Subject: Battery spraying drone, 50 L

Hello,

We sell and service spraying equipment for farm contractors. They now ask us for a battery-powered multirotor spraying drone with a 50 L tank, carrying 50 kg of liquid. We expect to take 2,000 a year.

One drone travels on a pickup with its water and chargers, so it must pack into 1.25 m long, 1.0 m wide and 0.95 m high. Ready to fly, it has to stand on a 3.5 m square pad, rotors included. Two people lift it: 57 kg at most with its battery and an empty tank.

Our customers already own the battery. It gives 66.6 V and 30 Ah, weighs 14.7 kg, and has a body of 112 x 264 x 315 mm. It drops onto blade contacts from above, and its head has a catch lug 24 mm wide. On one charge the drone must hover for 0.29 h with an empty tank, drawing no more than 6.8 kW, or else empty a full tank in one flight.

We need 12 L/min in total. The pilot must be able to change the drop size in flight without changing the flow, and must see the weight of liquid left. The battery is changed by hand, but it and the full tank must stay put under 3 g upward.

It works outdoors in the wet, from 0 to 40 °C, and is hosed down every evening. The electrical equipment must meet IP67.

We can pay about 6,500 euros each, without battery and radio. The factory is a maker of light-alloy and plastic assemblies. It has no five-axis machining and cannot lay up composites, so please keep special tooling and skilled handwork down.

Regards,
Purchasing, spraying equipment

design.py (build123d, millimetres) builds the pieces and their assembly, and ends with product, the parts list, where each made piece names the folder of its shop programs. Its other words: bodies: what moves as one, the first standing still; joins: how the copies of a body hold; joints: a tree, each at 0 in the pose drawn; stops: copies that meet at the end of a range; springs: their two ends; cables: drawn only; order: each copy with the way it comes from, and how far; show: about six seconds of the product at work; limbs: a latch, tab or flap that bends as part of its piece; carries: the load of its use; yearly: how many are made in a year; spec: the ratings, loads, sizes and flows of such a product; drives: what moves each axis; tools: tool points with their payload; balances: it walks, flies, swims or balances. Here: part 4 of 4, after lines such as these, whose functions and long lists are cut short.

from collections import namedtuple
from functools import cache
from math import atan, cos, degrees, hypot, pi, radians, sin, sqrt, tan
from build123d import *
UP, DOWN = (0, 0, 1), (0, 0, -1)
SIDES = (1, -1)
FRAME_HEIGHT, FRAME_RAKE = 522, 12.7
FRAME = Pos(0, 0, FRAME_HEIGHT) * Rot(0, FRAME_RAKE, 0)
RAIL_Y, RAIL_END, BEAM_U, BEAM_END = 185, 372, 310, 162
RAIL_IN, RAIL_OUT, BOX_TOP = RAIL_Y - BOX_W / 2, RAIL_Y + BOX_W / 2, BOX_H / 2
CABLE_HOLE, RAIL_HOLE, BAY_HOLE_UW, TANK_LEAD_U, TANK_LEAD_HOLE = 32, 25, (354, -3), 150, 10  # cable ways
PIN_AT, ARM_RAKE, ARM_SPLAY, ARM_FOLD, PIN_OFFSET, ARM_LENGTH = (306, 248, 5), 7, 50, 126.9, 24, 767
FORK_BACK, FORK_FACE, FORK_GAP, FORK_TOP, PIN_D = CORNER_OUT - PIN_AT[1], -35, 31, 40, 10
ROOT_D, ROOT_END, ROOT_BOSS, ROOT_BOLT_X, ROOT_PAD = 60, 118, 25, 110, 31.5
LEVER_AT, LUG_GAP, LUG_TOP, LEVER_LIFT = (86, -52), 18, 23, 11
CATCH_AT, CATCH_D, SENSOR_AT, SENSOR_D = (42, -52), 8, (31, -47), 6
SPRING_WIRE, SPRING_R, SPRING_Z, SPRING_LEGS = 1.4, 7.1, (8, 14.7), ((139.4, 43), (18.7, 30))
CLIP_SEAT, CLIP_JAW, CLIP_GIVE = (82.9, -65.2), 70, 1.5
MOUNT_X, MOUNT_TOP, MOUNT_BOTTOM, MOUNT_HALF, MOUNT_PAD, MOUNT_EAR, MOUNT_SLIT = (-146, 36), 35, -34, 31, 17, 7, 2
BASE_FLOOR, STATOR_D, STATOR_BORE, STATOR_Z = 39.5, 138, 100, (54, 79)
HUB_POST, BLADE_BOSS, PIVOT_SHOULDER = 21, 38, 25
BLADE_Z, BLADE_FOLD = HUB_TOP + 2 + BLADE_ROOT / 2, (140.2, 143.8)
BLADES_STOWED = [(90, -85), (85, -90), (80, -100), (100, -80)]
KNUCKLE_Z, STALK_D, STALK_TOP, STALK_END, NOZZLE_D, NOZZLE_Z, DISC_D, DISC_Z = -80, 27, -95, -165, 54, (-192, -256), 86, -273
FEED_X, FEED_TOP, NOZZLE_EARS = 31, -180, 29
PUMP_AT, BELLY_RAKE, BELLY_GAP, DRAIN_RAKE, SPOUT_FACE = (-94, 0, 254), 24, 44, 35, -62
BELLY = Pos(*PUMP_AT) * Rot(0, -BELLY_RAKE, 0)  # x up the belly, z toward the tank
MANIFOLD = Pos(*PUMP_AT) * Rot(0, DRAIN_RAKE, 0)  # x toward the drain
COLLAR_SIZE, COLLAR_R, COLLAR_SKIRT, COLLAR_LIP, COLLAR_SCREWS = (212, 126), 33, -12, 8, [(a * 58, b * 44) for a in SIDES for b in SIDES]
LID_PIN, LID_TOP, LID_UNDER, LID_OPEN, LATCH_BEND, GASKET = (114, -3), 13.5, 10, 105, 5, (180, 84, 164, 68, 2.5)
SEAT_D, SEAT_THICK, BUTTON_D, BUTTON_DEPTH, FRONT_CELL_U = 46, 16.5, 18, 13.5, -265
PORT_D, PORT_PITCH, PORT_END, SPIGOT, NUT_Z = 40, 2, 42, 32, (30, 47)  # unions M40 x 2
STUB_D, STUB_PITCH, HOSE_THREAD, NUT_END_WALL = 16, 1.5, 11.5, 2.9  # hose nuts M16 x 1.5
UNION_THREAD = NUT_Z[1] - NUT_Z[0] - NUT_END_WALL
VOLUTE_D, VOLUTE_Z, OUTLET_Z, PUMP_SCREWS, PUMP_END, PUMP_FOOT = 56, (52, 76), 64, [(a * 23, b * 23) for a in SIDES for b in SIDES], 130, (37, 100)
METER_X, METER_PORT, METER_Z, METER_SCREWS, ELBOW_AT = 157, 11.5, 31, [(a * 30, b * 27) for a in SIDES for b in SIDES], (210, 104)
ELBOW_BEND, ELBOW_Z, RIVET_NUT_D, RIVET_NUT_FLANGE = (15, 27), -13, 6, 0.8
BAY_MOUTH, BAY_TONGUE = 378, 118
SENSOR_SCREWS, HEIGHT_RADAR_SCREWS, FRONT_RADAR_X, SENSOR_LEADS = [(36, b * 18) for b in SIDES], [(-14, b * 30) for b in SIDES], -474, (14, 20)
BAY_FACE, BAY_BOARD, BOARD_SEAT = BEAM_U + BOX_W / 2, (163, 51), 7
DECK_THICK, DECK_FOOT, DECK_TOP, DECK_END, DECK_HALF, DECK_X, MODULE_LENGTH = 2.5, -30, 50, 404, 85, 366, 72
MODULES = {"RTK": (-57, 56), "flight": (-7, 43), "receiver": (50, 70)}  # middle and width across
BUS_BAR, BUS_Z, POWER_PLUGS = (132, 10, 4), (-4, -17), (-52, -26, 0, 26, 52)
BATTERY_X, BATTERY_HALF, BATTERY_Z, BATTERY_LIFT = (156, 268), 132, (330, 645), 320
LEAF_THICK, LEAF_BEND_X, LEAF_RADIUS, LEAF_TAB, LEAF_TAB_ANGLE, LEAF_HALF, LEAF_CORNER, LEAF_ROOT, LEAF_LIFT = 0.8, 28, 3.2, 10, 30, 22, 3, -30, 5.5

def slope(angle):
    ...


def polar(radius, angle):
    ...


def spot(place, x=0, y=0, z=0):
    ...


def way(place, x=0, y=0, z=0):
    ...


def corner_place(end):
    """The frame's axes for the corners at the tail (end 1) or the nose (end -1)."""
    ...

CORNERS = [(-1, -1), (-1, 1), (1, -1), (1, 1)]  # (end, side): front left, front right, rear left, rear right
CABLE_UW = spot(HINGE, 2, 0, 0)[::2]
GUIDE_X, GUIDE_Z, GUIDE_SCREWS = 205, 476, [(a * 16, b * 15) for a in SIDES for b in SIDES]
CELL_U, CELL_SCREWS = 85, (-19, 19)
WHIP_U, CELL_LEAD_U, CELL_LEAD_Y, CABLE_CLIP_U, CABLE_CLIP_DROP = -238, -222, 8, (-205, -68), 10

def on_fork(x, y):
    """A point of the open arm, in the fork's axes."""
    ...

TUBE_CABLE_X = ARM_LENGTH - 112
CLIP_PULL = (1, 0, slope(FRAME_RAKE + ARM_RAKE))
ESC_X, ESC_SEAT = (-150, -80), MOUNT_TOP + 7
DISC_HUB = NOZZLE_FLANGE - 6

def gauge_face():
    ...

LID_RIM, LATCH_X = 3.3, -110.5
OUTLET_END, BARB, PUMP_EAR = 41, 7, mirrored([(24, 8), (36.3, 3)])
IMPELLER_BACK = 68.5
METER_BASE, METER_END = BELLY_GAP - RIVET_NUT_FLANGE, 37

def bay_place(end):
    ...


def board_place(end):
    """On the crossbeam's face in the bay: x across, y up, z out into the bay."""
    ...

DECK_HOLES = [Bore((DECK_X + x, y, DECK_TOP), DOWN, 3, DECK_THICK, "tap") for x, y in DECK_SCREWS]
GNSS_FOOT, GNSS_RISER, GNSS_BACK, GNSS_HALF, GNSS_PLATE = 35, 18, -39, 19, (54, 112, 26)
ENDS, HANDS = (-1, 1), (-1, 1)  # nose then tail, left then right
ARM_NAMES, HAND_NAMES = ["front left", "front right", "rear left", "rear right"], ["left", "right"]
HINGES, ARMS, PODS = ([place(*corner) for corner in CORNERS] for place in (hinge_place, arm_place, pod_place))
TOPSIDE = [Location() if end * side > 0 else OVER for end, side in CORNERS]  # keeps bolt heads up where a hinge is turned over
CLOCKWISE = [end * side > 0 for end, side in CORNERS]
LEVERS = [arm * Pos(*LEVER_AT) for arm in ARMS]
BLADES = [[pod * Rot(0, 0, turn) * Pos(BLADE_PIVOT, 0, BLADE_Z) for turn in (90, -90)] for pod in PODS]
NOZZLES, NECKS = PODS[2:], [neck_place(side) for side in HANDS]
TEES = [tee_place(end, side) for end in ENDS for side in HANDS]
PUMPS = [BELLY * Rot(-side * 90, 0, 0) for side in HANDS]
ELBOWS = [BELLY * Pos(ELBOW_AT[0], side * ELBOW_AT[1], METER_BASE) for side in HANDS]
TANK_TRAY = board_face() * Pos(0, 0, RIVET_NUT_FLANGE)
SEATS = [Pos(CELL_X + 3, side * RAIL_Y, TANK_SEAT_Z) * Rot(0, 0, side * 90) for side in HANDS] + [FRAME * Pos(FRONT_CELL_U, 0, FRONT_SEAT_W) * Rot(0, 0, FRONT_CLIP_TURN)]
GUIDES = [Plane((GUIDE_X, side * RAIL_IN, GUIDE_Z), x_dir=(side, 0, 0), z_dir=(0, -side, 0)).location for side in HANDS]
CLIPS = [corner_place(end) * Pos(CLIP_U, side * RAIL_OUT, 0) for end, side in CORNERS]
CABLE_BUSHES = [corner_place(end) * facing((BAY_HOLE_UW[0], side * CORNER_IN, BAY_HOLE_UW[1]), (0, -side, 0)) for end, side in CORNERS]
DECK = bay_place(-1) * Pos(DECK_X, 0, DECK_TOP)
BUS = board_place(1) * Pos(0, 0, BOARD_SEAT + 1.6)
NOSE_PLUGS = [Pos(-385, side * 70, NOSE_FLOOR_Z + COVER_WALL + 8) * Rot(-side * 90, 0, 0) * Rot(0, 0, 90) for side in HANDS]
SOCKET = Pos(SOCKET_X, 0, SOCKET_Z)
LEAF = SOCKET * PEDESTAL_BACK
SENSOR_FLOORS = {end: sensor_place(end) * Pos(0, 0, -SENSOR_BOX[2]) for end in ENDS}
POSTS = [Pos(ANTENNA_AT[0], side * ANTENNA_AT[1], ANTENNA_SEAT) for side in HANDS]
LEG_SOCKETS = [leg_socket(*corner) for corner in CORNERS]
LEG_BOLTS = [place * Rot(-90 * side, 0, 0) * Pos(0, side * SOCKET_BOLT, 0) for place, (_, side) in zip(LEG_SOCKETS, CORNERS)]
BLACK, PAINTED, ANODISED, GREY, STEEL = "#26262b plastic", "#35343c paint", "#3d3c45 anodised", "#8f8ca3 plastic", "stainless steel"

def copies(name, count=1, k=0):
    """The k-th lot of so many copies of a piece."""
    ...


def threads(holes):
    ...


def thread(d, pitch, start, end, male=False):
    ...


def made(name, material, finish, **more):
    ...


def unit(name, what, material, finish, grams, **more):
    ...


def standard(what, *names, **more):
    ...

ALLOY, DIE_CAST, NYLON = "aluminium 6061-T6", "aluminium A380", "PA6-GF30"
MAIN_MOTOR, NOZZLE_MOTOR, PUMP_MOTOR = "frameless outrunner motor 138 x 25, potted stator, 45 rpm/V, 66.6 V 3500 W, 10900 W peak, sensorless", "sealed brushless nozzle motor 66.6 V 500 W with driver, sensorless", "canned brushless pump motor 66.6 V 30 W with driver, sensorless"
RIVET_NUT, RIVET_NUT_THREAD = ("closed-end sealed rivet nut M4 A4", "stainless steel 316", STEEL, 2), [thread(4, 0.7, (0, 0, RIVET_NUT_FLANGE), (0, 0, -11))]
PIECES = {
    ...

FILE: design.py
    **made("Right motor guard", "PP impact", "#3d3c45 plastic"), **made("Left motor guard", "PP impact", "#3d3c45 plastic"),
    **made("Nozzle bracket", NYLON, "#3d3c45 plastic"), **made("Nozzle body", NYLON, "#3d3c45 plastic"), **made("Spray disc", "acetal (POM)", "#3d3c45 plastic"),
    **made("Battery guide", NYLON, BLACK), **made("Socket pedestal", "PA6-GF30 V0", BLACK), **made("Board tray", "PA6-GF30 V0", BLACK), **made("Tank board tray", "PA6-GF30 V0", BLACK),
    **made("Avionics deck", "aluminium 5052-H32", ANODISED, threads=threads(DECK_HOLES)), **made("GNSS bracket", "aluminium 5052-H32", ANODISED),
    **made("Front board", "FR4", "black"), **made("Distribution board", "FR4", "black"), **made("Tank board", "FR4", "black"), **made("Bus bar", "copper", "tin"),
    **made("Left antenna post", NYLON, BLACK), **made("Right antenna post", NYLON, BLACK), **made("Sensor bracket", "ASA", "#35343c plastic"),
    **made("Nose tray", "ASA", GREY), **made("Tail tray", "ASA", GREY), **made("Nose cover", "ASA", GREY), **made("Tail cover", "ASA", GREY),
    **made("Tank", "HDPE", "#e4e2ec plastic"), **made("Tank seat", "HDPE", "#e4e2ec plastic"), **made("Tank spout", "HDPE", "#e4e2ec plastic"),
    **made("Tank clip", "stainless spring steel 301", "blackened steel", flexible=True), **made("Battery latch", "stainless spring steel 301", STEEL, flexible=True),
    **made("Manifold", "PP", BLACK, threads=[thread(PORT_D, PORT_PITCH, (*polar(PORT_END, a), 0), (*polar(27, a), 0), True) for a in (0, 90, 180, 270)]),
    **{name: piece for cap in ("Union nut", "Drain cap") for name, piece in made(cap, "PP", BLACK, threads=[thread(PORT_D, PORT_PITCH, (0, 0, 0), (0, 0, UNION_THREAD))]).items()},
    **made("Hose nut", "PP", BLACK, threads=[thread(STUB_D, STUB_PITCH, (0, 0, 0), (0, 0, HOSE_THREAD))]), **made("Pump impeller", "PP-GF30", BLACK),
    **made("Pump volute", "PP-GF30", BLACK, threads=[thread(STUB_D, STUB_PITCH, (OUTLET_END, 0, OUTLET_Z), (29, 0, OUTLET_Z), True)]),
    **made("Filler collar", "PP", BLACK), **made("Filler lid", "PP impact", BLACK), **made("Lid gasket", "rubber EPDM", "black rubber"),
    **unit("Air valve", "duckbill check valve for a 12 mm hole", "rubber EPDM", "black rubber", 1),
    **standard("ISO4762 M8x60", "Fork bolt"), **standard("ISO4762 M8x20", "Bell screw", lock="thread lock"), **standard("ISO4762 M5x100", "Post bolt"), **standard("ISO4762 M5x90", "Corner bolt"), **standard("ISO4762 M5x70", "Root bolt"),
    **standard("ISO4762 M5x45", "Leg bolt"), **standard("ISO4762 M5x16", "Clamp screw", "Hub screw"), **standard("ISO4762 M5x12", "Motor screw"), **standard("ISO4762 M4x35", "Cross tube bolt", "Knuckle bolt"),
    **standard("ISO4762 M4x20", "Foot bolt"), **standard("ISO4762 M4x16", "Tee bolt", "Board screw"), **standard("ISO4762 M4x14", "Controller screw"), **standard("ISO4762 M4x12", "Bracket screw", "Tank screw", "Collar screw", "Battery latch bolt"),
    **standard("ISO4762 M4x10", "Side module screw", "Front module screw"), **standard("ISO4762 M4x8", "Clip screw", "Guide screw", "Pedestal screw", "Tray screw", "Sensor screw", "Radar screw"),
    **standard("ISO4762 M3x30", "Flight controller screw"), **standard("ISO4762 M3x18", "Module screw"), **standard("ISO4762 M3x10", "Volute screw"), **standard("ISO4762 M3x8", "Guard screw"),
    **standard("ISO7040 M10", "Hinge nut"), **standard("ISO7040 M8", "Fork nut"), **standard("ISO7040 M6", "Lever nut"), **standard("ISO7040 M5", "Leg nut", "Corner nut", "Root nut"),
    **standard("ISO10511 M4", "Foot nut", "Tee nut", "Knuckle nut", "Disc nut", "Battery latch nut"), **standard("TAPPING 3.5x13", "Socket screw", "Sensor bracket screw"),
    **standard("TAPPING 2.9x9.5", "Nozzle screw"), **standard("TAPPING 2.9x6.5", "Tank board screw"), **standard("ISO2338 8x80", "Catch pin"), **standard("ISO2338 4x50", "Lid pin"), **standard("MAGNET 4x2", "Latch magnet"),
    **standard("BEARING 6004", "Bearing outer ring", "Bearing inner ring"), **standard("NYLON M10", "Friction washer"), **standard("DIN137 M10", "Wave washer"),
    **standard("ORING 32x2.5", "Union O-ring"), **standard("ORING 46.3x2", "Pump O-ring"),
    **unit("Hinge bolt", "hexagon bolt ISO 4014 M10x95 A2-70", "stainless steel 304", "blackened steel", 68, threads=[thread(10, 1.5, (0, 0, -69), (0, 0, -95), True)]),
    **unit("Lever bolt", "hexagon bolt ISO 4014 M6x55 A2-70", "stainless steel 304", "blackened steel", 14, threads=[thread(6, 1, (0, 0, -37), (0, 0, -55), True)]),
    **unit("Pivot screw", "shoulder screw ISO 7379 10x25 M8 12.9, thread lock", "alloy steel 42CrMo4", "#3d3c45 paint", 29, threads=[thread(8, 1.25, (0, 0, -PIVOT_SHOULDER), (0, 0, -PIVOT_SHOULDER - 11), True)]),
    **unit("Bell washer", "large washer ISO 7093 8.4x24x2 A2", "stainless steel 304", STEEL, 6), **unit("Hinge bush", "flanged bronze bush 10x12x16", "phosphor bronze", "bronze", 6),
    **unit("Rivet nut", *RIVET_NUT, threads=RIVET_NUT_THREAD), **unit("Collar nut", *RIVET_NUT, threads=RIVET_NUT_THREAD),
    **unit("Cable bush", "snap bushing for a 25 mm hole", "PA6", BLACK, 1), **unit("Grommet", "snap bushing for a 10 mm hole", "PA6", BLACK, 0.3),
    **unit("Arm tube", "roll-wrapped carbon fibre tube 50x46, cut and drilled", "carbon fibre", "#2b2b30 plastic", 345),
    **unit("Motor stator", MAIN_MOTOR, "steel DC01", "copper", 930), **unit("Motor rotor", MAIN_MOTOR, "steel DC01", "#3a3942 paint", 480),
    **unit("Speed controller", "potted field-oriented speed controller 80 V 60 A, 200 A peak, CAN", ALLOY, "#2b2b30 paint", 330),
    **unit("Nozzle motor", NOZZLE_MOTOR, ALLOY, PAINTED, 230), **unit("Nozzle motor shaft", NOZZLE_MOTOR, "stainless steel 316", STEEL, 20, threads=[thread(4, 0.7, (0, 0, DISC_HUB - 5.5), (0, 0, DISC_HUB - 12), True)]),
    **unit("Pump motor", PUMP_MOTOR, "PP-GF30", "#45444b plastic", 250, threads=[thread(3, 0.5, (*at, VOLUTE_Z[1]), (*at, VOLUTE_Z[1] + 6)) for at in PUMP_SCREWS]), **unit("Pump motor shaft", PUMP_MOTOR, "stainless steel 316", STEEL, 6),
    **unit("Hose connector", "push-in stem connector 12 mm hose to 10 mm", "acetal (POM)", "#45444b plastic", 6),
    **unit("Left hose elbow", "push-in hose elbow 12 mm with lug, left", "acetal (POM)", BLACK, 20), **unit("Right hose elbow", "push-in hose elbow 12 mm with lug, right", "acetal (POM)", BLACK, 20),

    **unit("Flow meter", "two-channel ultrasonic flow meter 12 V 0.5 W, 2 x 12 L/min", "PP", BLACK, 110, threads=[thread(STUB_D, STUB_PITCH, (end * METER_END, side * METER_PORT, METER_Z), (end * 26, side * METER_PORT, METER_Z), True) for end in ENDS for side in SIDES]),
    **unit("Level gauge", "liquid level sensor 5 V with sealing grommet", "PP", BLACK, 15), **unit("Strainer", "filler strainer basket, 50 mesh", "PP", "white plastic", 25),
    **unit("Cable clip", "self-adhesive cable clip for 3 mm", "PA6", BLACK, 1), **unit("Latch sensor", "Hall switch 5 V, 6 mm barrel", "stainless steel 304", STEEL, 5),
    **unit("Side weighing module", "load cell module 100 kg, 5 V", ALLOY, PAINTED, 95), **unit("Front weighing module", "load cell module 100 kg on bracket, 5 V", ALLOY, PAINTED, 120),
    **unit("Whip antenna", "whip antenna 2.4 GHz", "TPU", BLACK, 14, threads=[thread(5, 0.8, (0, 0, 0), (0, 0, 5), True)]), **unit("RTK antenna", "helical RTK antenna", "ASA", BLACK, 24),
    **unit("Battery", "lithium battery 18S 66.6 V 30 Ah with protection, thermistor, fuse and main switch", "PC", "#55555c plastic", 14700),
    **unit("Battery socket", "blade battery socket 100 V 300 A", "PBT-GF30 V0", BLACK, 130),
    **unit("Power connector", "two-pole power connector 100 V 200 A, mated pair", "PA6 V0", "#f0a020 plastic", 34), **unit("Inline power connector", "two-pole power connector 100 V 200 A, mated pair, on leads", "PA6 V0", "#f0a020 plastic", 34),
    **unit("RTK module", "RTK and 4G module 12 V 3 W", ALLOY, "#1c1c20 paint", 95), **unit("Flight controller", "flight controller with IMU 12 to 80 V 5 W", ALLOY, "#1c1c20 paint", 85),
    **unit("Receiver module", "radio receiver module 12 V 4 W", ALLOY, "#1c1c20 paint", 115), **unit("GNSS receiver", "GNSS and compass puck 5 V", "ASA", "white plastic", 35),
    **unit("Camera", "FPV camera 12 V 2 W on tilt mount", "PC", BLACK, 70, threads=[thread(4, 0.7, (*at, 0), (*at, -7.5)) for at in SENSOR_SCREWS]),
    **unit("Rear radar", "obstacle radar 24 GHz 12 V 2 W, rear", "PC", "#35343c plastic", 110, threads=[thread(4, 0.7, (*at, 0), (*at, -9)) for at in SENSOR_SCREWS]),
    **unit("Height radar", "terrain radar 24 GHz 12 V 2 W", "PC", BLACK, 80, threads=[thread(4, 0.7, (*at, 0), (*at, 9)) for at in HEIGHT_RADAR_SCREWS]),
    **unit("Front radar", "obstacle radar 24 GHz 12 V 3 W, front", "PC", BLACK, 160, threads=[thread(4, 0.7, (0, side * 30, 0), (0, side * 30, 9)) for side in SIDES]),
}


def blade_copy(k, n):
    return f"{'CW' if CLOCKWISE[k] else 'CCW'} propeller blade-{k // 2 * 2 + n + 1}"


def lots(k, *counts):
    """The copies of the k-th arm, nozzle or lid; a piece that it has more than once comes with its count."""
    return [copy for item in counts for copy in (copies(item, 1, k) if isinstance(item, str) else copies(*item, k))]


def hinge(name, on, moves, place, axis=(0, 0, 1), **more):
    return {"name": name, "type": "hinge", "on": on, "moves": moves, "at": spot(place), "axis": way(place, *axis), **more}


def put(names, place, direction, travel):
    return {"put": [names] if isinstance(names, str) else names, "from": way(place, *direction), "travel": travel}


def group(name, steps, place, direction, travel):
    return [{"group": name, "steps": steps}, put(f"@{name}", place, direction, travel)]


def stowed(k):
    """Before an arm folds: its latch is lifted, its blades are laid back beside it, and its clip gives way."""
    name = ARM_NAMES[k]
    return {f"{name} latch": LEVER_LIFT, f"{name} clip jaw": CLIP_GIVE, **{f"{name} blade {b + 1} fold": angle for b, angle in enumerate(BLADES_STOWED[k])}}


WORLD = Location()
BODIES, JOINTS, JOINS, STOPS, DRIVES, SPRINGS, LIMBS = {"frame": []}, [], [], [], [], [], []
for k, name in enumerate(ARM_NAMES):
    n, arm, rotor, hand = k + 1, f"{name} arm", f"{name} rotor", -1 if CLOCKWISE[k] else 1
    side, clip = CORNERS[k][1], f"{HAND_NAMES[k % 2].capitalize()} arm clip-{k // 2 + 1}"
    jaw = (CLIP_JAW * side, 106 * side)
    BODIES[arm] = lots(k, "Arm root", ("Hinge bush", 2), "Latch spring", "Lever bolt", "Lever nut", "Arm tube", "Root bolt", "Root nut", "Motor mount", ("Clamp screw", 3), "Motor base", ("Motor screw", 4), "Motor stator",
                       ("Bearing outer ring", 2), ("Outer spacer", 2), "Speed controller", ("Controller screw", 4), "Right motor guard", "Left motor guard", ("Guard screw", 4))
    BODIES[f"{name} lever"] = lots(k, "Latch lever", "Latch magnet")
    BODIES[rotor] = lots(k, ("Bearing inner ring", 2), "Inner spacer", "Rotor shaft", "Motor bell", "Motor rotor", "Bell washer", "Bell screw", "Propeller hub", ("Hub screw", 4), ("Friction washer", 4), "Hub strap", ("Wave washer", 2), ("Pivot screw", 2))
    JOINTS += [hinge(f"{name} arm fold", "frame", arm, HINGES[k], range=[0, ARM_FOLD], after=stowed(k), holds_by=[f"Latch lever-{n}", f"Catch pin-{n}"]),
               hinge(f"{name} latch", arm, f"{name} lever", LEVERS[k], (0, 0, -1), range=[0, LEVER_LIFT]), hinge(rotor, arm, rotor, PODS[k], (0, 0, hand))]
    ends = {f"Hub strap-{n}": hand * BLADE_FOLD[0], f"Propeller hub-{n}": -hand * BLADE_FOLD[1]}
    for b in (0, 1):
        BODIES[f"{name} blade {b + 1}"] = [blade_copy(k, b)]
        JOINTS += [hinge(f"{name} blade {b + 1} fold", rotor, f"{name} blade {b + 1}", BLADES[k][b], range=sorted(ends.values()), holds_by=[f"Friction washer-{4 * k + 2 * b + 2}", blade_copy(k, b)])]
        STOPS += [{"joint": f"{name} blade {b + 1} fold", "at": at, "between": [blade_copy(k, b), stop]} for stop, at in ends.items()]
    STOPS += [{"joint": f"{name} arm fold", "at": 0, "between": [f"Arm root-{n}", f"Hinge fork-{n}"]}, {"joint": f"{name} arm fold", "at": ARM_FOLD, "between": [f"Arm tube-{n}", clip]},
              {"joint": f"{name} latch", "at": 0, "between": [f"Latch lever-{n}", f"Arm tube-{n}"]}, {"joint": f"{name} latch", "at": LEVER_LIFT, "between": [f"Latch lever-{n}", f"Arm root-{n}"]}]
    LIMBS += [{"name": f"{name} clip jaw", "of": clip, "box": [[-20, min(jaw), -50], [20, max(jaw), -20]], "at": spot(CLIPS[k], 0, CLIP_JAW * side, -40), "axis": way(CLIPS[k], *(side * Vector(CLIP_PULL).normalized())), "range": [0, CLIP_GIVE]}]
    tips = [spot(LEVERS[k], *Vector(*polar(SPRING_R, heading + side), z) + Vector(*polar(length, heading))) for (heading, length), z, side in zip(SPRING_LEGS, SPRING_Z, (90, -90))]
    SPRINGS += [{"copy": f"Latch spring-{n}", "from": [arm, tips[0]], "to": [f"{name} lever", tips[1]]}]
    DRIVES += [{"joint": rotor, "by": [f"Motor stator-{n}", f"Motor rotor-{n}"], "rated": 17, "peak": 43, "speed": 2400 * 6}]
    JOINS += [[f"Catch pin-{n}", f"Hinge fork-{n}", "press"], [f"Latch sensor-{n}", f"Hinge fork-{n}", "glue"], [f"Latch magnet-{n}", f"Latch lever-{n}", "glue"], [f"Arm tube-{n}", f"Arm root-{n}", "glue"],
              [f"Cable bush-{n}", f"{HAND_NAMES[k % 2].capitalize()} rail-1", "press"], [f"Motor mount-{n}", f"Arm tube-{n}", "clamp"], [f"Motor stator-{n}", f"Motor base-{n}", "glue"], [f"Motor rotor-{n}", f"Motor bell-{n}", "glue"],
              *[[bush, f"Arm root-{n}", "press"] for bush in copies("Hinge bush", 2, k)], *[[outer, f"Motor base-{n}", "press"] for outer in copies("Bearing outer ring", 2, k)],
              [f"Foot-{n}", f"Skid-{k // 2 + 1}", "clamp"], *[[f"{half}-{n}", f"Skid-{k % 2 + 1}", "clamp"] for half in ("Tee half", "Other tee half")]]
for k, name in enumerate(HAND_NAMES):
    n, arm = k + 1, f"rear {name} arm"
    BODIES[arm] += lots(k, "Nozzle bracket", ("Bracket screw", 4), "Nozzle body", "Knuckle bolt", "Knuckle nut", "Nozzle motor", ("Nozzle screw", 2), "Hose connector")
    BODIES.update({f"{name} disc": lots(k, "Nozzle motor shaft", "Spray disc", "Disc nut"), f"{name} impeller": lots(k, "Pump motor shaft", "Pump impeller"), f"{name} lid": lots(k, "Filler lid", "Lid gasket", "Air valve")})
    JOINTS += [hinge(f"{name} spray disc", arm, f"{name} disc", NOZZLES[k] * Pos(0, 0, DISC_HUB)), hinge(f"{name} pump", "frame", f"{name} impeller", PUMPS[k] * Pos(0, 0, IMPELLER_BACK)),
               hinge(f"{name} lid", "frame", f"{name} lid", NECKS[k] * Pos(LID_PIN[0], 0, LID_PIN[1]), (0, 1, 0), range=[0, LID_OPEN], after={f"{name} lid latch": LATCH_BEND}, holds_by=[f"Filler lid-{n}", f"Filler collar-{n}"])]
    LIMBS += [{"name": f"{name} lid latch", "of": f"Filler lid-{n}", "box": [[LATCH_X - 4, -16, COLLAR_SKIRT - 9], [LATCH_X + 3.4, 16, LID_UNDER - 2]], "at": spot(NECKS[k], LATCH_X - 1.2, 0, LID_UNDER - 2), "axis": way(NECKS[k], y=1), "range": [0, LATCH_BEND]}]
    STOPS += [{"joint": f"{name} lid", "at": LID_OPEN, "between": [f"Filler lid-{n}", f"Filler collar-{n}"]}]
    DRIVES += [{"joint": f"{name} spray disc", "by": [f"Nozzle motor-{n}", f"Nozzle motor shaft-{n}"], "rated": 0.3, "peak": 0.5, "speed": 14000 * 6},
               {"joint": f"{name} pump", "by": [f"Pump motor-{n}", f"Pump motor shaft-{n}"], "rated": 0.04, "peak": 0.08, "speed": 7000 * 6}]
    JOINS += [[f"Hose connector-{n}", f"Nozzle body-{n}", "press"], [f"Pump impeller-{n}", f"Pump motor shaft-{n}", "press"], [f"Lid gasket-{n}", f"Filler lid-{n}", "press"], [f"Air valve-{n}", f"Filler lid-{n}", "press"], [f"Lid pin-{n}", f"Filler collar-{n}", "press"],
              [f"Strainer-{n}", f"Filler collar-{n}", "rests"], [f"RTK antenna-{n}", f"{name.capitalize()} antenna post-1", "glue"], [f"Tank seat-{n}", f"Side weighing module-{n}", "rests"],
              [f"Bus bar-{n}", "Distribution board-1", "solder"], *[[plug, f"Bus bar-{n}", "solder"] for plug in copies("Power connector", 5)], [f"Inline power connector-{n}", "Nose tray-1", "rests"]]
BODIES["battery"] = ["Battery-1"]
JOINTS += [{"name": "battery", "type": "slide", "on": "frame", "moves": "battery", "at": [GUIDE_X, 0, GUIDE_Z], "axis": UP, "range": [0, BATTERY_LIFT], "comes_out": True,
            "after": {"battery latch": LEAF_LIFT}, "holds_by": ["Battery latch-1", "Battery-1"]}]
LIMBS += [{"name": "battery latch", "of": "Battery latch-1", "box": [[LEAF_ROOT, -50, -1], [LEAF_BEND_X + 2 * LEAF_TAB, 50, LEAF_TAB]], "at": spot(LEAF, LEAF_ROOT, 0, LEAF_THICK / 2), "axis": way(LEAF, y=-1), "range": [0, LEAF_LIFT]}]
STOPS += [{"joint": "battery", "at": 0, "between": ["Battery-1", "Battery guide-1"]}]
JOINS += [["Tank seat-3", "Front weighing module-1", "rests"], *[[seat, "Tank-1", "weld"] for seat in copies("Tank seat", 3)], ["Tank spout-1", "Tank-1", "weld"], ["Level gauge-1", "Tank-1", "press"], ["Grommet-1", "Right rail-1", "press"],
          *[[clip, seat, "snap"] for clip, seat in zip(copies("Tank clip", 3), copies("Tank seat", 3))],
          *[[rivet, "Tank-1", "crimp"] for rivet in copies("Rivet nut", 13) + copies("Collar nut", 8)], ["Nose cover-1", "Nose tray-1", "snap"], ["Tail cover-1", "Tail tray-1", "snap"], ["GNSS receiver-1", "GNSS bracket-1", "glue"],
          *[[clip, f"{name.capitalize()} rail-1", "glue"] for k, name in enumerate(HAND_NAMES) for clip in copies("Cable clip", 2, k)]]
X, Y, BACK_X, BACK_Y = (1, 0, 0), (0, 1, 0), (-1, 0, 0), (0, -1, 0)


def frame_steps():
    steps = [{"put": ["Right rail-1"]}, put("Right corner-1", FRAME, BACK_X, 130), put("Right corner-2", FRAME, X, 130), put(copies("Crossbeam", 2), FRAME, BACK_Y, 80),
             *group("left side", [{"put": ["Left rail-1"]}, put("Left corner-1", FRAME, BACK_X, 130), put("Left corner-2", FRAME, X, 130)], FRAME, BACK_Y, 80)]
    for k, (place, (end, side)) in enumerate(zip(HINGES, CORNERS)):
        steps += [put(f"Hinge fork-{k + 1}", place, Y, 20), put(copies("Fork bolt", 3, k), place, Y, 110), put(copies("Fork nut", 3, k), place, BACK_Y, 80), put(f"Latch sensor-{k + 1}", place, UP, 36), put(f"Cable bush-{k + 1}", CABLE_BUSHES[k], UP, 80),
                  put(f"{HAND_NAMES[k % 2].capitalize()} arm clip-{k // 2 + 1}", place, Y, 20), put(copies("Clip screw", 4, k), place, Y, 14)]
    return steps


def gear_steps():
    steps = []
    for s in (0, 1):
        skid = [{"put": [f"Skid-{s + 1}"]}, {"put": copies("Foot", 2, s), "along": f"Skid-{s + 1}"}, put(copies("Foot bolt", 2, s), WORLD, BACK_Y, 24), put(copies("Foot nut", 2, s), WORLD, Y, 12)]
        for k in (s, s + 2):
            skid += [put(f"{ARM_NAMES[k].capitalize()} leg socket-1", LEG_SOCKETS[k], UP, 70), put(f"Leg bolt-{k + 1}", LEG_BOLTS[k], UP, 50), put(f"Leg nut-{k + 1}", LEG_BOLTS[k], DOWN, 14)]
        steps += group(f"{HAND_NAMES[s]} skid", skid, FRAME, DOWN, 30)
    for k, tee in enumerate(TEES):
        steps += [put(f"Cross tube-{k // 2 + 1}", tee, UP, 40)] if k % 2 == 0 else []
        steps += [put(f"Tee half-{k + 1}", tee, UP, 25), put(f"Other tee half-{k + 1}", tee, DOWN, 25), put(lots(k, "Cross tube bolt", "Tee bolt"), tee, UP, 40), put(copies("Tee nut", 2, k), tee, DOWN, 12)]
    steps += [put(["Left antenna post-1", "Right antenna post-1"], FRAME, UP, 20), put(copies("Corner bolt", 14) + copies("Post bolt", 2), FRAME, UP, 135)]
    for k, (end, side) in enumerate(CORNERS):
        nuts = copies("Corner nut", 4, k)
        steps += [{"put": nuts[:2], "path": [way(FRAME, z=-25), (0, -end * side * 70, 0)]}, put(nuts[2:], FRAME, DOWN, 80)]
    return steps


def fitting_steps():
    nose, tail = bay_place(-1), bay_place(1)
    steps = [put(copies("RTK antenna", 2), WORLD, UP, 12), put(copies("Whip antenna", 2) + copies("Cable clip", 4) + ["Grommet-1"], FRAME, DOWN, 10), put(copies("Side weighing module", 2), FRAME, UP, 20), put(copies("Side module screw", 4), FRAME, UP, 40),
             put("Front weighing module-1", FRAME, X, 20), put(copies("Front module screw", 2), FRAME, X, 15)]
    for k, guide in enumerate(GUIDES):
        steps += [put(f"Battery guide-{k + 1}", guide, UP, 20), put(copies("Guide screw", 4, k), guide, UP, 45)]
    power = [{"put": ["Distribution board-1"]}, put(copies("Bus bar", 2), tail, X, 10), put(copies("Power connector", 5), tail, X, 10)]
    pedestal = [{"put": ["Socket pedestal-1"]}, put("Battery latch-1", LEAF, UP, 10), put(copies("Battery latch bolt", 2), LEAF, UP, 15), put(copies("Battery latch nut", 2), LEAF, DOWN, 12)]
    steps += [put("Board tray-2", tail, X, 60), *group("distribution unit", power, tail, X, 60), put(copies("Board screw", 4, 1), tail, X, 30), *group("pedestal", pedestal, FRAME, UP, 20), put(copies("Pedestal screw", 2), FRAME, UP, 14),
              put("Battery socket-1", WORLD, UP, 30), put(copies("Socket screw", 2), WORLD, UP, 20), put("Avionics deck-1", nose, X, 60), put("Board tray-1", nose, X, 90), put("Front board-1", nose, X, 90), put(copies("Board screw", 4), nose, X, 30),
              *[put(f"{name}-1", FRAME, UP, 30) for name in ("RTK module", "Flight controller", "Receiver module")], put(copies("Module screw", 8), FRAME, UP, 25), put("GNSS bracket-1", FRAME, UP, 20),
              put(copies("Flight controller screw", 2), FRAME, UP, 35), put("GNSS receiver-1", FRAME, UP, 20)]
    for k, (end, name, hung) in enumerate(((-1, "Nose", "Camera-1"), (1, "Tail", "Rear radar-1"))):
        box = [{"put": [f"Sensor bracket-{k + 1}"]}, put(hung, WORLD, DOWN, 10), put(copies("Sensor screw", 2, k), WORLD, UP, 45)]
        tray = [{"put": [f"{name} tray-1"]}]
        (tray if end < 0 else box).extend([put("Front radar-1" if end < 0 else "Height radar-1", WORLD, UP, 110), put(copies("Radar screw", 2, k), WORLD, DOWN, 14)])
        tray += [*group(f"{name.lower()} sensors", box, WORLD, DOWN, 15), put(copies("Sensor bracket screw", 4, k), WORLD, DOWN, 18)]
        tray += [put(copies("Inline power connector", 2), WORLD, UP, 110)] if end < 0 else []
        steps += [*group(f"{name.lower()} tray", tray, bay_place(end), (1, 0, -0.2), 120), put(copies("Tray screw", 2, k), FRAME, DOWN, 14), put(f"{name} cover-1", WORLD, UP, 110)]
    return steps


def arm_steps(k):
    n, arm, pod, top = k + 1, ARMS[k], PODS[k], ARMS[k] * TOPSIDE[k]
    rings = [[f"Bearing outer ring-{2 * k + b}", f"Bearing inner ring-{2 * k + b}"] for b in (1, 2)]
    lever = [{"put": [f"Latch lever-{n}"]}, put(f"Latch magnet-{n}", arm, UP, 6), put(f"Latch spring-{n}", arm, UP, 15)]
    base = [{"put": [f"Motor base-{n}"]}, put(f"Motor stator-{n}", pod, UP, 40), put(rings[0], pod, DOWN, 50), put([f"Outer spacer-{2 * k + 1}", f"Inner spacer-{n}"], pod, DOWN, 40), put(rings[1], pod, DOWN, 30),
            put(f"Outer spacer-{2 * k + 2}", pod, DOWN, 15), put(f"Rotor shaft-{n}", pod, DOWN, 70)]
    steps = [{"put": [f"Arm root-{n}"]}, put(f"Hinge bush-{2 * k + 1}", arm, UP, 20), put(f"Hinge bush-{2 * k + 2}", arm, DOWN, 20), put(f"Arm tube-{n}", arm, X, 80), put(f"Root bolt-{n}", top, UP, 75), put(f"Root nut-{n}", top, DOWN, 12),
             *group(f"lever {n}", lever, arm, BACK_Y, 40), put(f"Lever bolt-{n}", top, UP, 60), put(f"Lever nut-{n}", top, DOWN, 14), put(f"Motor mount-{n}", pod, X, 180), put(copies("Clamp screw", 3, k), pod, DOWN, 20),
             *group(f"motor {n}", base, pod, UP, 15), put(copies("Motor screw", 4, k), pod, UP, 60), *group(f"bell {n}", [{"put": [f"Motor bell-{n}"]}, put(f"Motor rotor-{n}", pod, DOWN, 15)], pod, UP, 60),
             put(f"Bell washer-{n}", pod, UP, 12), put(f"Bell screw-{n}", pod, UP, 30), put(f"Speed controller-{n}", pod, UP, 20), put(copies("Controller screw", 4, k), pod, UP, 50)]
    if k > 1:
        m = k - 1
        head = [{"put": [f"Nozzle body-{m}"]}, put(f"Hose connector-{m}", pod, UP, 15), put([f"Nozzle motor-{m}", f"Nozzle motor shaft-{m}"], pod, DOWN, 60), put(copies("Nozzle screw", 2, m - 1), pod, DOWN, 12),
                put(f"Spray disc-{m}", pod, DOWN, 18), put(f"Disc nut-{m}", pod, DOWN, 10)]
        steps += [put(f"Nozzle bracket-{m}", pod, DOWN, 15), put(copies("Bracket screw", 4, m - 1), pod, DOWN, 16), *group(f"nozzle {m}", head, pod, DOWN, 35), put(f"Knuckle bolt-{m}", pod, X, 42), put(f"Knuckle nut-{m}", pod, BACK_X, 14)]
    steps += [put(f"Right motor guard-{n}", pod, Y, 90), put(f"Left motor guard-{n}", pod, BACK_Y, 90), put(copies("Guard screw", 2, 2 * k), pod, Y, 60), put(copies("Guard screw", 2, 2 * k + 1), pod, BACK_Y, 60)]
    return [*group(f"arm {n}", steps, arm, X, 90), put(f"Hinge bolt-{n}", top, UP, 100), put(f"Hinge nut-{n}", top, DOWN, 20), put(f"Catch pin-{n}", top, UP, 85)]


def tank_steps():
    steps = [{"put": ["Tank-1"]}, put(copies("Tank seat", 3), WORLD, DOWN, 10), put("Tank spout-1", MANIFOLD, X, 20), put("Level gauge-1", gauge_face(), UP, 50), put(copies("Rivet nut", 13)[:10], BELLY, DOWN, 18),
             put(copies("Rivet nut", 13)[10:], TANK_TRAY, UP, 18), put("Union nut-1", MANIFOLD, X, 25), put("Union O-ring-1", MANIFOLD, X, 20), put("Manifold-1", MANIFOLD, X, 20), put("Union O-ring-4", MANIFOLD, X, 10), put("Drain cap-1", MANIFOLD, X, 20)]
    for k, (pump, neck) in enumerate(zip(PUMPS, NECKS)):
        n = k + 1
        parts = [{"put": [f"Pump motor-{n}", f"Pump motor shaft-{n}"]}, put(f"Pump O-ring-{n}", pump, DOWN, 20), put(f"Pump impeller-{n}", pump, DOWN, 15), put(f"Pump volute-{n}", pump, DOWN, 25), put(copies("Volute screw", 4, k), pump, DOWN, 14),
                 put(f"Hose nut-{n}", pump, X, 18), put(f"Union nut-{n + 1}", pump, DOWN, 22), put(f"Union O-ring-{n + 1}", pump, DOWN, 20)]
        steps += [*group(f"pump {n}", parts, pump, UP, 25), put(copies("Collar nut", 4, k), neck, UP, 18), put(f"Filler collar-{n}", neck, UP, 20), put(copies("Collar screw", 4, k), neck, UP, 14), put(f"Strainer-{n}", neck, UP, 100),
                  *group(f"lid {n}", [{"put": [f"Filler lid-{n}"]}, put(f"Lid gasket-{n}", neck, DOWN, 30), put(f"Air valve-{n}", neck, UP, 15)], neck, UP, 35), put(f"Lid pin-{n}", neck, (0, HANDS[k], 0), 55)]
    meter = [{"put": ["Flow meter-1"]}, put(copies("Hose nut", 2, 1), BELLY, BACK_X, 18), put(copies("Hose nut", 2, 2), BELLY, X, 18)]
    steps += [*group("meter", meter, BELLY, DOWN, 15), put(["Left hose elbow-1", "Right hose elbow-1"], BELLY, DOWN, 15), put(copies("Tank screw", 13)[:10], BELLY, DOWN, 40), put("Tank board tray-1", TANK_TRAY, UP, 15),
              put(copies("Tank screw", 13)[10:], TANK_TRAY, UP, 20), put("Tank board-1", TANK_TRAY, UP, 15), put(copies("Tank board screw", 3), TANK_TRAY, UP, 14)]
    settle = [SEAT_THICK * slope(FRAME_RAKE / 2), 0, SEAT_THICK]  # midway between the upright side buttons and the leaning front one
    return [{"group": "tank", "steps": steps}, {"put": ["@tank"], "path": [settle, [0, 0, 520]]}, *[put(clip, seat, X, 40) for clip, seat in zip(copies("Tank clip", 3), SEATS)]]


def propeller_steps(k):
    pod, washers = PODS[k], copies("Friction washer", 4, k)
    return [put(names, pod, UP, 36) for names in (f"Propeller hub-{k + 1}", copies("Hub screw", 4, k), washers[::2], [blade_copy(k, 0), blade_copy(k, 1)], washers[1::2], f"Hub strap-{k + 1}", copies("Wave washer", 2, k), copies("Pivot screw", 2, k))]


ORDER = [*frame_steps(), *gear_steps(), *fitting_steps(), *[step for k in range(4) for step in arm_steps(k)], *tank_steps(), *[step for k in range(4) for step in propeller_steps(k)], put("Battery-1", WORLD, UP, BATTERY_LIFT)]


# ---------------------------------------------------------------- cables and hoses

BAY_SOCKET_X = {-1: [17 * k - 59.5 for k in range(8)], 1: [-59.5, -43.5, -30, -16, 0, 16, 30, 43.5, 59.5]}
BAY_SOCKET_Y, TANK_SOCKET_X, TANK_SOCKET_Y = {-1: -14, 1: 17}, -8, [22 * k - 44 for k in range(5)]
BAY_SOCKETS = {1: ["left arm", "left nozzle", "trunk supply", "trunk", "radars", "service", "tank", "right nozzle", "right arm"], -1: ["right arm", "RTK", "sensors", "flight", "weighing", "trunk", "receiver", "left arm"]}
TANK_SOCKETS = ["left pump", "gauge", "meter", "right pump", "airframe"]
RED, BLUE, SLEEVED, HOSE = "#b3261e plastic", "#23232a plastic", "black rubber", "#b4b2c2 plastic"


def run(place, *points):
    return [Vector(spot(place, *point)) for point in points]


def lead(d, finish, fixed, arm=None, carried=()):
    """Straight from corner to corner, first on the frame and then on an arm, with bends of three diameters' radius and more."""
    corners, bodies = [*fixed, *carried], ["frame"] * len(fixed) + [arm] * len(carried)
    legs = [b - a for a, b in zip(corners, corners[1:])]
    turns = [0, *[slope(a.get_angle(b) / 2) for a, b in zip(legs, legs[1:])], 0]
    through = [(bodies[0], corners[0], legs[0])]
    for k in range(1, len(legs)):
        radius = min(3.2 * d, *[0.98 * legs[n].length / (turns[n] + turns[n + 1]) for n in (k - 1, k)])
        through += [(bodies[k], corners[k] + leg.normalized() * sign * radius * turns[k], leg) for sign, leg in ((-1, legs[k - 1]), (1, legs[k]))]
    through += [(bodies[-1], corners[-1], legs[-1])]
    return {"d": d, "finish": finish, "through": [[body, [round(v, 2) for v in at], [round(v, 4) for v in along.normalized()]] for body, at, along in through]}


def from_socket(end, name, out, across=0):
    x = BAY_SOCKET_X[end][BAY_SOCKETS[end].index(name)] + across
    return run(board_place(end) * Pos(0, 0, BOARD_SEAT + 1.6), (x, BAY_SOCKET_Y[end], 0), (x, BAY_SOCKET_Y[end], out))


def from_tank_socket(name):
    y = TANK_SOCKET_Y[TANK_SOCKETS.index(name)]
    return run(TANK_TRAY * Pos(0, 0, BOARD_SEAT + 1.6), (TANK_SOCKET_X, y, 0), (TANK_SOCKET_X, y, 28))


def from_plug(y, pole, out):
    return run(BUS * Pos(y, BUS_Z[pole], BUS_BAR[2] + 38), (0, 0, 0), (0, 0, out))


def into_rail(end, side, lane, start=130):
    """From a bay through the corner's wall; a lane is a place in the bundle, along the rail and up."""
    u, w = BAY_HOLE_UW[0] + lane[0], BAY_HOLE_UW[1] + lane[1]
    return run(corner_place(end), (u, side * start, w), (u, side * (RAIL_Y + 4 + lane[0] / 3), w))


def along_rail(end, side, lane, y, w):
    """On between the fork's bolts."""
    return [*into_rail(end, side, lane), *run(corner_place(end), (295, side * y, w), (245, side * y, w))]


def into_fork(end, side, lane, start=130):
    u, w = CABLE_UW[0] + lane[0], CABLE_UW[1] + lane[1]
    return [*into_rail(end, side, lane, start), *run(corner_place(end), (u, side * (RAIL_Y + 4 + lane[0] / 3), w), (u, side * (PIN_AT[1] + FORK_FACE + 3), w))]


def arm_leads(k):
    (end, side), arm, pod, hand = CORNERS[k], f"{ARM_NAMES[k]} arm", PODS[k], HAND_NAMES[k % 2]
    leads, x = [], TUBE_CABLE_X - ARM_LENGTH

    def in_tube(y, z):
        return run(ARMS[k], (ROOT_BOLT_X - 30, y, side * z))

    for pole, (colour, up) in enumerate(((RED, end * 8.5), (BLUE, -end * 8.5))):
        y = 4 - 8 * pole
        if end > 0:
            start = [*from_plug(side * POWER_PLUGS[4], pole, 20), *run(FRAME, (BAY_MOUTH + 17, side * 95, BUS_Z[pole])), *into_fork(end, side, (0, up))]
        else:
            lane, across = (6.5 * (1 - pole), 0), 6.5 - 13 * pole
            rear = [*from_plug(side * POWER_PLUGS[3], pole, 27), *run(FRAME, (BAY_MOUTH + 24, side * 98, BUS_Z[pole])), *along_rail(1, side, lane, 193 - 7 * pole, -11)]
            front = [*along_rail(-1, side, lane, 193 - 7 * pole, -11)[::-1], *run(corner_place(-1), (378 - 7 * pole, side * 98, -3), (378 - 7 * pole, side * 30, -3))]
            leads += [lead(6, colour, [*rear, *front, *run(NOSE_PLUGS[k], (0, across, -40), (0, across, 0))])]
            start = [*run(NOSE_PLUGS[k], (0, across, 38), (0, across, 58)), *into_fork(end, side, (0, up), 128)]
        leads += [lead(6, colour, start, arm, [*in_tube(-10, up), *run(pod, (x - 3, y, 2), (x - 3, y, MOUNT_TOP))])]
    leads += [lead(4, SLEEVED, [*from_socket(end, f"{hand} arm", 28), *into_fork(end, side, (-6, 3))], arm, [*in_tube(-14, 3), *run(pod, (x + 6, 0, 0), (x + 6, 0, MOUNT_TOP))])]
    leads += [lead(4, BLUE, [], arm, run(pod, (ESC_X[1], y, MOUNT_TOP + 4), (-68, y, MOUNT_TOP + 4), (-59, y, STATOR_Z[0] - 5))) for y in (-5.3, 0, 5.3)]
    sensor = on_fork(*SENSOR_AT)
    leads += [lead(2, SLEEVED, [*from_socket(end, f"{hand} arm", 24, 3), *into_fork(end, side, (-4, side * 8))[:-1],
                                *run(HINGES[k], (-2, FORK_FACE + 3, 9), (-2, FORK_FACE + 2, 29.3), (sensor[0] - 22, FORK_FACE + 2, 29.3), (sensor[0] - 12, sensor[1], 28), (sensor[0] - SENSOR_D / 2, sensor[1], 28))])]
    if end > 0:
        x = MOUNT_X[1] + 9
        leads += [lead(5, SLEEVED, [*from_socket(1, f"{hand} nozzle", 34), *into_fork(end, side, (-4, -3))], arm,
                       [*in_tube(-14, -3), *run(pod, (-150, 12, -8), (x + 2, 12, -8), (x + 2, 13, -65), (0, 36, -95), (0, 36, -125), (0, -5, -125), (0, 0, -170), (0, 0, NOZZLE_Z[1] + 52))])]
        elbow = run(ELBOWS[k % 2], *[(ELBOW_BEND[0] + out, side * ELBOW_BEND[1], ELBOW_Z) for out in (15, 47)])
        leads += [lead(12, HOSE, [*elbow, *run(HINGES[k], (-135, -58, side * -18), (-60, -24, 0), (10, -24, 0))], arm,
                       [*run(ARMS[k], (28, 0, 0), (ROOT_BOLT_X - 20, 11, 0), (ROOT_BOLT_X + 40, 11, 0)), *run(pod, (-150, 0, -12), (-80, 0, -10), (-20, 0, 10), (x + 2, 0, 10), (x + 2, 0, -95), (FEED_X + 0.5, 0, -145), (FEED_X + 0.5, 0, FEED_TOP + 5))])]
    return leads

def bay_leads():
    nose, floors = bay_place(-1), SENSOR_FLOORS
    x, y = SENSOR_LEADS
    leads = [lead(10, colour, [*run(SOCKET, (8, across, -14), (out, across, -14)), *from_plug(0, pole, out - 58)[::-1]]) for pole, (colour, across, out) in enumerate(((RED, 12, 96), (BLUE, -12, 110)))]
    leads += [lead(5, SLEEVED, [*from_socket(1, "trunk", 40), *along_rail(1, -1, (7, 6), 193, -3), *along_rail(-1, -1, (7, 6), 193, -3)[::-1], *from_socket(-1, "trunk", 30)[::-1]])]
    leads += [lead(5, SLEEVED, [*from_socket(1, "tank", 40), *along_rail(1, 1, (7, 6), 193, -3), *run(FRAME, (TANK_LEAD_U, RAIL_Y, -3), (TANK_LEAD_U, RAIL_Y, -62)), *from_tank_socket("airframe")[::-1]])]
    for k, side in enumerate(HANDS):
        out, low = side * (RAIL_Y + CELL_LEAD_Y), -BOX_TOP - CABLE_CLIP_DROP
        leads += [lead(3, SLEEVED, [*from_socket(-1, "weighing", 20, -3 * side), *run(nose, (356, -side * 85, -8)), *along_rail(-1, side, (-5, 7), 183, 0),
                                    *run(FRAME, (CELL_LEAD_U, out, 0), (CELL_LEAD_U, out, low), (CELL_U, out, low), (CELL_U, out, BOX_TOP))])]
        across = run(nose, (388, -110, 28), (388, 125, 28)) if side > 0 else []
        leads += [lead(2.5, SLEEVED, [*run(corner_place(-1), (-WHIP_U, side * RAIL_Y, BOX_TOP - 5), (-WHIP_U, side * RAIL_Y, -3), (295, side * 183, -3)), *into_rail(-1, side, (-5, -7))[::-1], *across,
                                      *run(DECK, (8 * side, 122, 7), (8 * side, sum(MODULES["receiver"]) - 25, 7))])]
        port = MODULES["RTK"][0] - 9 * side
        leads += [lead(3, SLEEVED, [*run(POSTS[k], (-4, 0, -7), (-13, 0, -12), (-48, 0, -12)), *run(DECK, (64, -side * 115, 0), (64, port, 7), (MODULE_LENGTH / 2 + 10, port, 7))])]
    for name, y_out in (("RTK", MODULES["RTK"][0]), ("receiver", MODULES["receiver"][0])):
        leads += [lead(5, SLEEVED, [*from_socket(-1, name, 84), *run(DECK, (54, y_out, 7), (MODULE_LENGTH / 2, y_out, 7))])]
    middle = MODULES["flight"][0]
    leads += [lead(6, SLEEVED, [*from_socket(-1, "flight", 26), *run(DECK, (-4, middle, -20), (-4, middle, 0))]),
              lead(3, SLEEVED, run(DECK, (GNSS_BACK + 54, middle, 45), (48, middle, 45), (48, middle, 8), (MODULE_LENGTH / 2, middle, 8))),
              lead(3, SLEEVED, [*from_socket(-1, "weighing", 36), *run(nose, (372, 95, 10), (350, 95, 45), (285, 95, 45), (285, 40, 34), (285, 18, 34))]),
              lead(4, SLEEVED, [*from_socket(-1, "sensors", 70, -2), *run(WORLD, (FRONT_RADAR_X + 40, 27, 600), (FRONT_RADAR_X + 12, 27, 600))]),
              lead(3, SLEEVED, [*from_socket(-1, "sensors", 70, 2), *run(floors[-1], (x, y, 75), (x, y, -4), (26, y, -4))]),
              lead(3, SLEEVED, [*from_socket(1, "radars", 56, -2), *run(floors[1], (x - 3, y + 2, 75), (x - 3, y + 2, -8), (20.8, y + 2, -8))]),
              lead(3, SLEEVED, [*from_socket(1, "radars", 60, 2), *run(floors[1], (x + 1, y - 2, 75), (x + 1, y - 2, 12), (4, y - 2, 12))])]
    beside = (2.5, 4.2), 188.5, -3  # the trunk's supply runs beside it and shares its plug in the nose
    leads += [lead(3, SLEEVED, [*from_socket(1, "trunk supply", 32), *along_rail(1, -1, *beside), *along_rail(-1, -1, *beside)[::-1], *from_socket(-1, "trunk", 24, 4)[::-1]])]
    return leads


def tank_leads():
    leads = [lead(3, SLEEVED, [*from_tank_socket("gauge"), *run(BELLY, (228, -48, 17), (190, -56, 38), (45, -62, 36), (-35, -62, 36), (-62, -62, 28), (-88, -58, 34), (-102, -48, 58)), *run(gauge_face(), (0, 0, 30), (0, 0, 12))]),
             lead(4, SLEEVED, [*from_tank_socket("meter"), *run(BELLY, (METER_X + 60, 0, 21), (METER_X + 26, 0, 21))])]
    for k, side in enumerate(HANDS):
        leads += [lead(4, SLEEVED, [*from_tank_socket(f"{HAND_NAMES[k]} pump"), *run(BELLY, (228, side * 58, 17), (190, side * 66, 38), (100, side * 90, 38), (48, side * 116, 16), (24, side * 116, 16))])]
        inlet, outlet, (x, y) = METER_X - METER_END, METER_X + METER_END, ELBOW_AT
        leads += [lead(12, HOSE, run(BELLY, (OUTLET_END, side * OUTLET_Z, 0), (OUTLET_END + 20, side * OUTLET_Z, 0), (inlet - 20, side * METER_PORT, METER_Z), (inlet, side * METER_PORT, METER_Z))),
                  lead(12, HOSE, run(BELLY, (outlet, side * METER_PORT, METER_Z), (x + ELBOW_BEND[0] + 12, side * METER_PORT, METER_Z), (x + ELBOW_BEND[0], side * (y - 20), METER_BASE + ELBOW_Z), (x + ELBOW_BEND[0], side * (y + 2), METER_BASE + ELBOW_Z)))]
    return leads


# Supply: the battery (66.6 V, 180 A in hover, fuse, switch and protection inside) feeds two bus bars through two 35 mm2 leads.
# From the bars, four 16 mm2 pairs (60 A, 165 A peak) run to the speed controllers, and three phase leads from each to its motor.
# The distribution board fuses 66.6 V for each nozzle (7.5 A), the tank (1.2 A) and the trunk to the front board (0.5 A).
# The front board feeds the flight controller, and makes 12 V 1 A for the RTK module and receiver, 12 V 1 A for the camera and three radars, and 5 V 0.1 A for the weighing modules and latch switches.
# The tank board feeds both pumps (66.6 V 0.5 A each), and makes 12 V for the flow meter and 5 V for the gauge. One CAN bus runs through all three boards to every driver and sensor.
# The plugs are JST JWPF. Like plugs on a board have ground and each supply on the same pins, so a swapped lead meets its own voltage or none.
# The motors are sensorless and have no brakes. The stop is the radio's disarm command and the battery's switch; an open latch blocks arming.
CABLES = [*[cable for k in range(4) for cable in arm_leads(k)], *bay_leads(), *tank_leads()]

LIDS = [f"{name} lid" for name in HAND_NAMES]
FLYING = {**{f"{name} rotor": 1440 for name in ARM_NAMES}, **{f"{name} {what}": 2160 for name in HAND_NAMES for what in ("spray disc", "pump")}}
SHOW = [{"move": {f"{lid} latch": LATCH_BEND for lid in LIDS}, "seconds": 0.1}, {"move": {lid: LID_OPEN for lid in LIDS}, "seconds": 0.5}, {"move": {lid: 0 for lid in LIDS}, "seconds": 0.5},
        {"move": {f"{lid} latch": 0 for lid in LIDS}, "seconds": 0.1}, {"move": FLYING, "seconds": 3, "steady": True},
        {"move": {joint: angle for k in range(4) for joint, angle in stowed(k).items()}, "seconds": 0.7}, {"move": {f"{name} arm fold": ARM_FOLD for name in ARM_NAMES}, "seconds": 1.3}]
THRUST = 250  # newtons a rotor in loaded hover

product = {
    "name": "Agricultural spraying drone, 50 L quadcopter", "yearly": 2000, "balances": True,
    "pieces": PIECES, "bodies": BODIES, "joins": JOINS, "joints": JOINTS, "stops": STOPS, "limbs": LIMBS, "springs": SPRINGS, "drives": DRIVES,
    "tools": [{"on": "Tank-1", "at": [-40, 0, 560], "payload_kg": 50}], "carries": [{"on": ["Tank-1"], "newtons": 490}],
    "cables": CABLES, "order": ORDER, "show": SHOW,
    "spec": {"grams": 51400, "volts": 66.6, "watts": 6800, "run_hours": 0.29, "ip": 67, "celsius": [0, 40], "use": "outdoor, wet", "rpm": 1700, "size": [None, None, 830],
             "loads": [{"on": f"Motor mount-{k + 1}", "newtons": THRUST, "way": UP, "at": spot(PODS[k], z=MOUNT_TOP)} for k in range(4)],
             "flows": [{"of": "water", "bar": 1, "in": spot(MANIFOLD, SPOUT_FACE + 5), "out": spot(pump, OUTLET_END, 0, OUTLET_Z), "bore": 5} for pump in PUMPS]},
}
